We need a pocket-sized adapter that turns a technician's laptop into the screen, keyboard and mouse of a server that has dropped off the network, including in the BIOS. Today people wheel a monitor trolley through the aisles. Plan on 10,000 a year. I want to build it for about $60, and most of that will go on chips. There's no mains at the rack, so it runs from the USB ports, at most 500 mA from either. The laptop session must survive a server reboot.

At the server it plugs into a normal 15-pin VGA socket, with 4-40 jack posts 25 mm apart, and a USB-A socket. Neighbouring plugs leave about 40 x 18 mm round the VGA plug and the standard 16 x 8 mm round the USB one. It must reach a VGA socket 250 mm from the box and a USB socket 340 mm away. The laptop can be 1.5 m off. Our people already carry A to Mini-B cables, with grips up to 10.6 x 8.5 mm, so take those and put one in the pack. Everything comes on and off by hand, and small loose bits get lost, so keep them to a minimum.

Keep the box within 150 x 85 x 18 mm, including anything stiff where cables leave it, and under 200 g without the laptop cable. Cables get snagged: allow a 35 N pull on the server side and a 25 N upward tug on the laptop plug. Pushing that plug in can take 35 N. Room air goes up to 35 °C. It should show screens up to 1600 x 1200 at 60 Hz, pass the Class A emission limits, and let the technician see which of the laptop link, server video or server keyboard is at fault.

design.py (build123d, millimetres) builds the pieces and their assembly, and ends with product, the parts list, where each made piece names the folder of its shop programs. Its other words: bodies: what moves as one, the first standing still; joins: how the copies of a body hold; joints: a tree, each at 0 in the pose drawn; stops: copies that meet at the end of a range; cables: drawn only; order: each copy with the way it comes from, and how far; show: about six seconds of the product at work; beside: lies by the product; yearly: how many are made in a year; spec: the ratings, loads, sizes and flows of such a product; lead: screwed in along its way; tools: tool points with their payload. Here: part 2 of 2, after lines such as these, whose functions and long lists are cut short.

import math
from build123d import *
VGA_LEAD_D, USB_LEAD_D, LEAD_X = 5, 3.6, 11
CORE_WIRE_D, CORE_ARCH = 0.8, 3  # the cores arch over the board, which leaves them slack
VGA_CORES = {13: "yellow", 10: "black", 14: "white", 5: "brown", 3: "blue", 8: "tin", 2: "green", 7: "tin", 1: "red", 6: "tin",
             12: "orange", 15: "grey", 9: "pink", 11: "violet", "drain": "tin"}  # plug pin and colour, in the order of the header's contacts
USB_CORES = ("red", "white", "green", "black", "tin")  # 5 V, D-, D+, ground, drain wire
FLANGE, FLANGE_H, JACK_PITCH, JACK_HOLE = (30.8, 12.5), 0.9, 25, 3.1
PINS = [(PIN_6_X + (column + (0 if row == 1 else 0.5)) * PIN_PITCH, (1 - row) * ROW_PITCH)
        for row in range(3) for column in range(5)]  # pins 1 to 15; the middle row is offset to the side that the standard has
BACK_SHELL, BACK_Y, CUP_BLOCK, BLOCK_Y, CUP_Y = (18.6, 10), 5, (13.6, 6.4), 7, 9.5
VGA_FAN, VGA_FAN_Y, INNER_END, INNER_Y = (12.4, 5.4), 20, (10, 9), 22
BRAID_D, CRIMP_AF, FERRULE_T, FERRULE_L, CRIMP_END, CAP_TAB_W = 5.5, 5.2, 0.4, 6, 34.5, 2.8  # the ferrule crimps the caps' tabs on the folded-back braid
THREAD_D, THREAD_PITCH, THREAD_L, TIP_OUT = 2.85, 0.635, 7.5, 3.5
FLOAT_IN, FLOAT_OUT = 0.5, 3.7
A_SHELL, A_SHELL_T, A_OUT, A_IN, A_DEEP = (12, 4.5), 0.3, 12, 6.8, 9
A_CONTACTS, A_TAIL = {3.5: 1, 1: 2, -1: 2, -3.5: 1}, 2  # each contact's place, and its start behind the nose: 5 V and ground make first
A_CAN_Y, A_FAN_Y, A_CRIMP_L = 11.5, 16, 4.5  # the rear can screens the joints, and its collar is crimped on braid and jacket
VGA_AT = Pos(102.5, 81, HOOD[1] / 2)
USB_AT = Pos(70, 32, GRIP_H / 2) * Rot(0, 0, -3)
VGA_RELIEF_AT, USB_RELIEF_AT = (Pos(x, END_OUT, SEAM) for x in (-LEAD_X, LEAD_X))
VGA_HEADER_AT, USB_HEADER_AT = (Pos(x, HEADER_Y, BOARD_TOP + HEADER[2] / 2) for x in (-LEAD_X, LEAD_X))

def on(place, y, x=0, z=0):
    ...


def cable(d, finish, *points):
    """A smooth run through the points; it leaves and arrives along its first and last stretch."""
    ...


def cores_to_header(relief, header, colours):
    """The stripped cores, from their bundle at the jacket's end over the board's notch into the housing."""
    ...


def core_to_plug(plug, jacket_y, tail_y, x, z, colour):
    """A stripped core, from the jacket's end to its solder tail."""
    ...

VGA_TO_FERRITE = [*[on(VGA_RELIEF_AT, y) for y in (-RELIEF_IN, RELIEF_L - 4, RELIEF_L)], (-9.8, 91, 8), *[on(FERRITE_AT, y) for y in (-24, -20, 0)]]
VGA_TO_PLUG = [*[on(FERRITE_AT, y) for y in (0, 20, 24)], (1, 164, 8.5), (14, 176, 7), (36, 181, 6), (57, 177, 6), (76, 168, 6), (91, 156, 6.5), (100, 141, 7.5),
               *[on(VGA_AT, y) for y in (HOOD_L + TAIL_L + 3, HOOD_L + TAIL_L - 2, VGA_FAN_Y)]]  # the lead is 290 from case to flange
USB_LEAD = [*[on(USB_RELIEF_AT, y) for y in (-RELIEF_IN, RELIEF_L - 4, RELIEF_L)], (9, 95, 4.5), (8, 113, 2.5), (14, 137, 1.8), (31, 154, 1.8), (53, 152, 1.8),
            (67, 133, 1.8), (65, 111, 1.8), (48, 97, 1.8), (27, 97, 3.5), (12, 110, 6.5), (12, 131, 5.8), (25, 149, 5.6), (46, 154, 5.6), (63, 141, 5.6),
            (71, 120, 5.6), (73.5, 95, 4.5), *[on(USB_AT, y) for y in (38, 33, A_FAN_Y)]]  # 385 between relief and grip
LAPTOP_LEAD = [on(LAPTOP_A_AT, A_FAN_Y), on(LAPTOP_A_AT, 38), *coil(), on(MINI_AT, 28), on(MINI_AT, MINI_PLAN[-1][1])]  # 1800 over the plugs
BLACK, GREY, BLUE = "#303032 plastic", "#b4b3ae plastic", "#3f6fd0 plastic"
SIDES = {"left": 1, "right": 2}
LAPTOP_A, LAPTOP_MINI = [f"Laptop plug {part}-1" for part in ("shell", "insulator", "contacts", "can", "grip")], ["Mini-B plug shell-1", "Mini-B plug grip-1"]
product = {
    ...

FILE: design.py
    "cables": [
        cable(VGA_LEAD_D, BLACK, *VGA_TO_FERRITE),  # one unbroken lead with the next run
        cable(VGA_LEAD_D, BLACK, *VGA_TO_PLUG),
        cable(BRAID_D, "tin", on(VGA_AT, VGA_FAN_Y), on(VGA_AT, CRIMP_END)),  # its braid, folded back over the jacket and squeezed in the ferrule
        cable(USB_LEAD_D, BLACK, *USB_LEAD),
        cable(USB_LEAD_D, GREY, *LAPTOP_LEAD),
        *cores_to_header(VGA_RELIEF_AT, VGA_HEADER_AT, VGA_CORES.values()),
        *[core_to_plug(VGA_AT, VGA_FAN_Y, CUP_Y, *PINS[pin - 1], colour) for pin, colour in VGA_CORES.items() if pin != "drain"],
        core_to_plug(VGA_AT, VGA_FAN_Y, BACK_Y, 0, (BACK_SHELL[1] - CORE_WIRE_D) / 2, VGA_CORES["drain"]),  # drain wire, to the shell
        *cores_to_header(USB_RELIEF_AT, USB_HEADER_AT, USB_CORES),
        *[core_to_plug(USB_AT, A_FAN_Y, A_IN + A_TAIL, x, 0, colour) for x, colour in zip(A_CONTACTS, USB_CORES)],
        core_to_plug(USB_AT, A_FAN_Y, A_IN, 0, A_SHELL[1] / 2 - 2 * A_SHELL_T, USB_CORES[-1]),  # drain wire, to the shell
    ],
    "order": [  # inner mould, hood, knobs, ferrite cover and grip are shot in place, not slid on
        {"group": "board", "steps": [
            {"put": ["Board-1"]},
            {"put": ["Socket shell-1", "Socket insert-1"], "from": [0, 0, 1], "travel": 10},
            {"put": ["VGA header-1", "USB header-1"], "from": [0, 0, 1], "travel": 10},
            {"put": ["VGA housing-1", "USB housing-1"], "from": [0, 1, 0], "travel": 20}]},
        {"group": "vga plug", "steps": [
            {"put": ["VGA shell-1", "VGA insulator-1", "VGA pins-1"]},
            {"put": ["Inner mould-1"], "from": [0, 1, 0], "travel": 25},
            {"put": ["Shield cap-1"], "from": [0, 0, 1], "travel": 12},
            {"put": ["Shield cap-2"], "from": [0, 0, -1], "travel": 12},
            {"put": ["Ferrule-1"], "from": [0, 1, 0], "travel": 10},
            {"put": ["VGA hood-1"], "from": [0, 1, 0], "travel": 35},
            *[step for side, n in SIDES.items() for step in (
                {"group": f"{side} screw", "steps": [{"put": [f"Thumbscrew-{n}"]}, {"put": [f"Knob-{n}"], "from": [0, 1, 0], "travel": 15}]},
                {"put": [f"@{side} screw"], "from": [0, 1, 0], "travel": 40, "lead": THREAD_PITCH, "at": on(VGA_AT, 0, (n - 1.5) * JACK_PITCH)})]]},
        {"group": "ferrite", "steps": [{"put": ["Ferrite-1"]}, {"put": ["Ferrite cover-1"], "from": [0, 0, 1], "travel": 25}]},
        {"group": "usb plug", "steps": [  # the can is closed and crimped once the cores are soldered
            {"put": ["USB-A shell-1", "USB-A insulator-1", "USB-A contacts-1", "USB-A can-1"]},
            {"put": ["USB grip-1"], "from": [0, 1, 0], "travel": 25}]},
        {"put": ["Top shell-1"]},  # lying on its back
        {"put": [f"Light guide-{n}" for n in (1, 2, 3)], "from": [0, 0, -1], "travel": 10},
        # both finished leads are plugged into the board beforehand, and go in with it in one move
        *[{"put": part, "from": [0, 0, -1], "travel": 25} for part in (["@board"], ["VGA relief-1", "USB relief-1"], ["@ferrite"], ["@vga plug"], ["@usb plug"])],
        {"put": ["Bottom shell-1"], "from": [0, 0, -1], "travel": 25},
        {"put": [f"Case screw-{n}" for n in (1, 2, 3, 4)], "from": [0, 0, -1], "travel": 15},
        {"put": ["Label-1"], "from": [0, 0, -1], "travel": 10},
        *[{"put": end, "from": [0, 0, 1], "travel": 20} for end in (LAPTOP_A, LAPTOP_MINI)],  # the laptop cable, laid beside it
    ],
    "show": [
        {"move": {"left.slide": -FLOAT_OUT, "right.slide": -FLOAT_OUT}, "seconds": 1},
        *[{"move": {f"{side}.slide": FLOAT_IN, f"{side}.turn": 360 * (FLOAT_OUT + FLOAT_IN) / THREAD_PITCH}, "seconds": 1.5} for side in SIDES],
        {"light": True, "seconds": 2},
    ],
    "beside": [*LAPTOP_A, *LAPTOP_MINI],
    "spec": {"volts": 5, "watts": 2.5, "grams": 170, "amps": {"USB-A contacts-1": 0.5},
             "mates": [["VGA shell-1", "DE-15 VGA plug"], ["USB-A shell-1", "USB-A plug"], ["Socket shell-1", "USB Mini-B socket"]],
             "loads": [{"on": "VGA relief-1", "newtons": 40, "way": [0, 1, 0]}, {"on": "USB relief-1", "newtons": 40, "way": [0, 1, 0]},
                       {"on": "Socket shell-1", "newtons": 35, "way": [0, 1, 0]}, {"on": "Socket shell-1", "newtons": 30, "way": [0, 0, 1]}],
             "swap": {"pull": [0, 1, 0], "grip": "VGA hood-1", "release": "left", "tools": False,  # both screws release it, and the USB plug is pulled too
                      "undo": ["Thumbscrew-1", "Thumbscrew-2"]}},
}
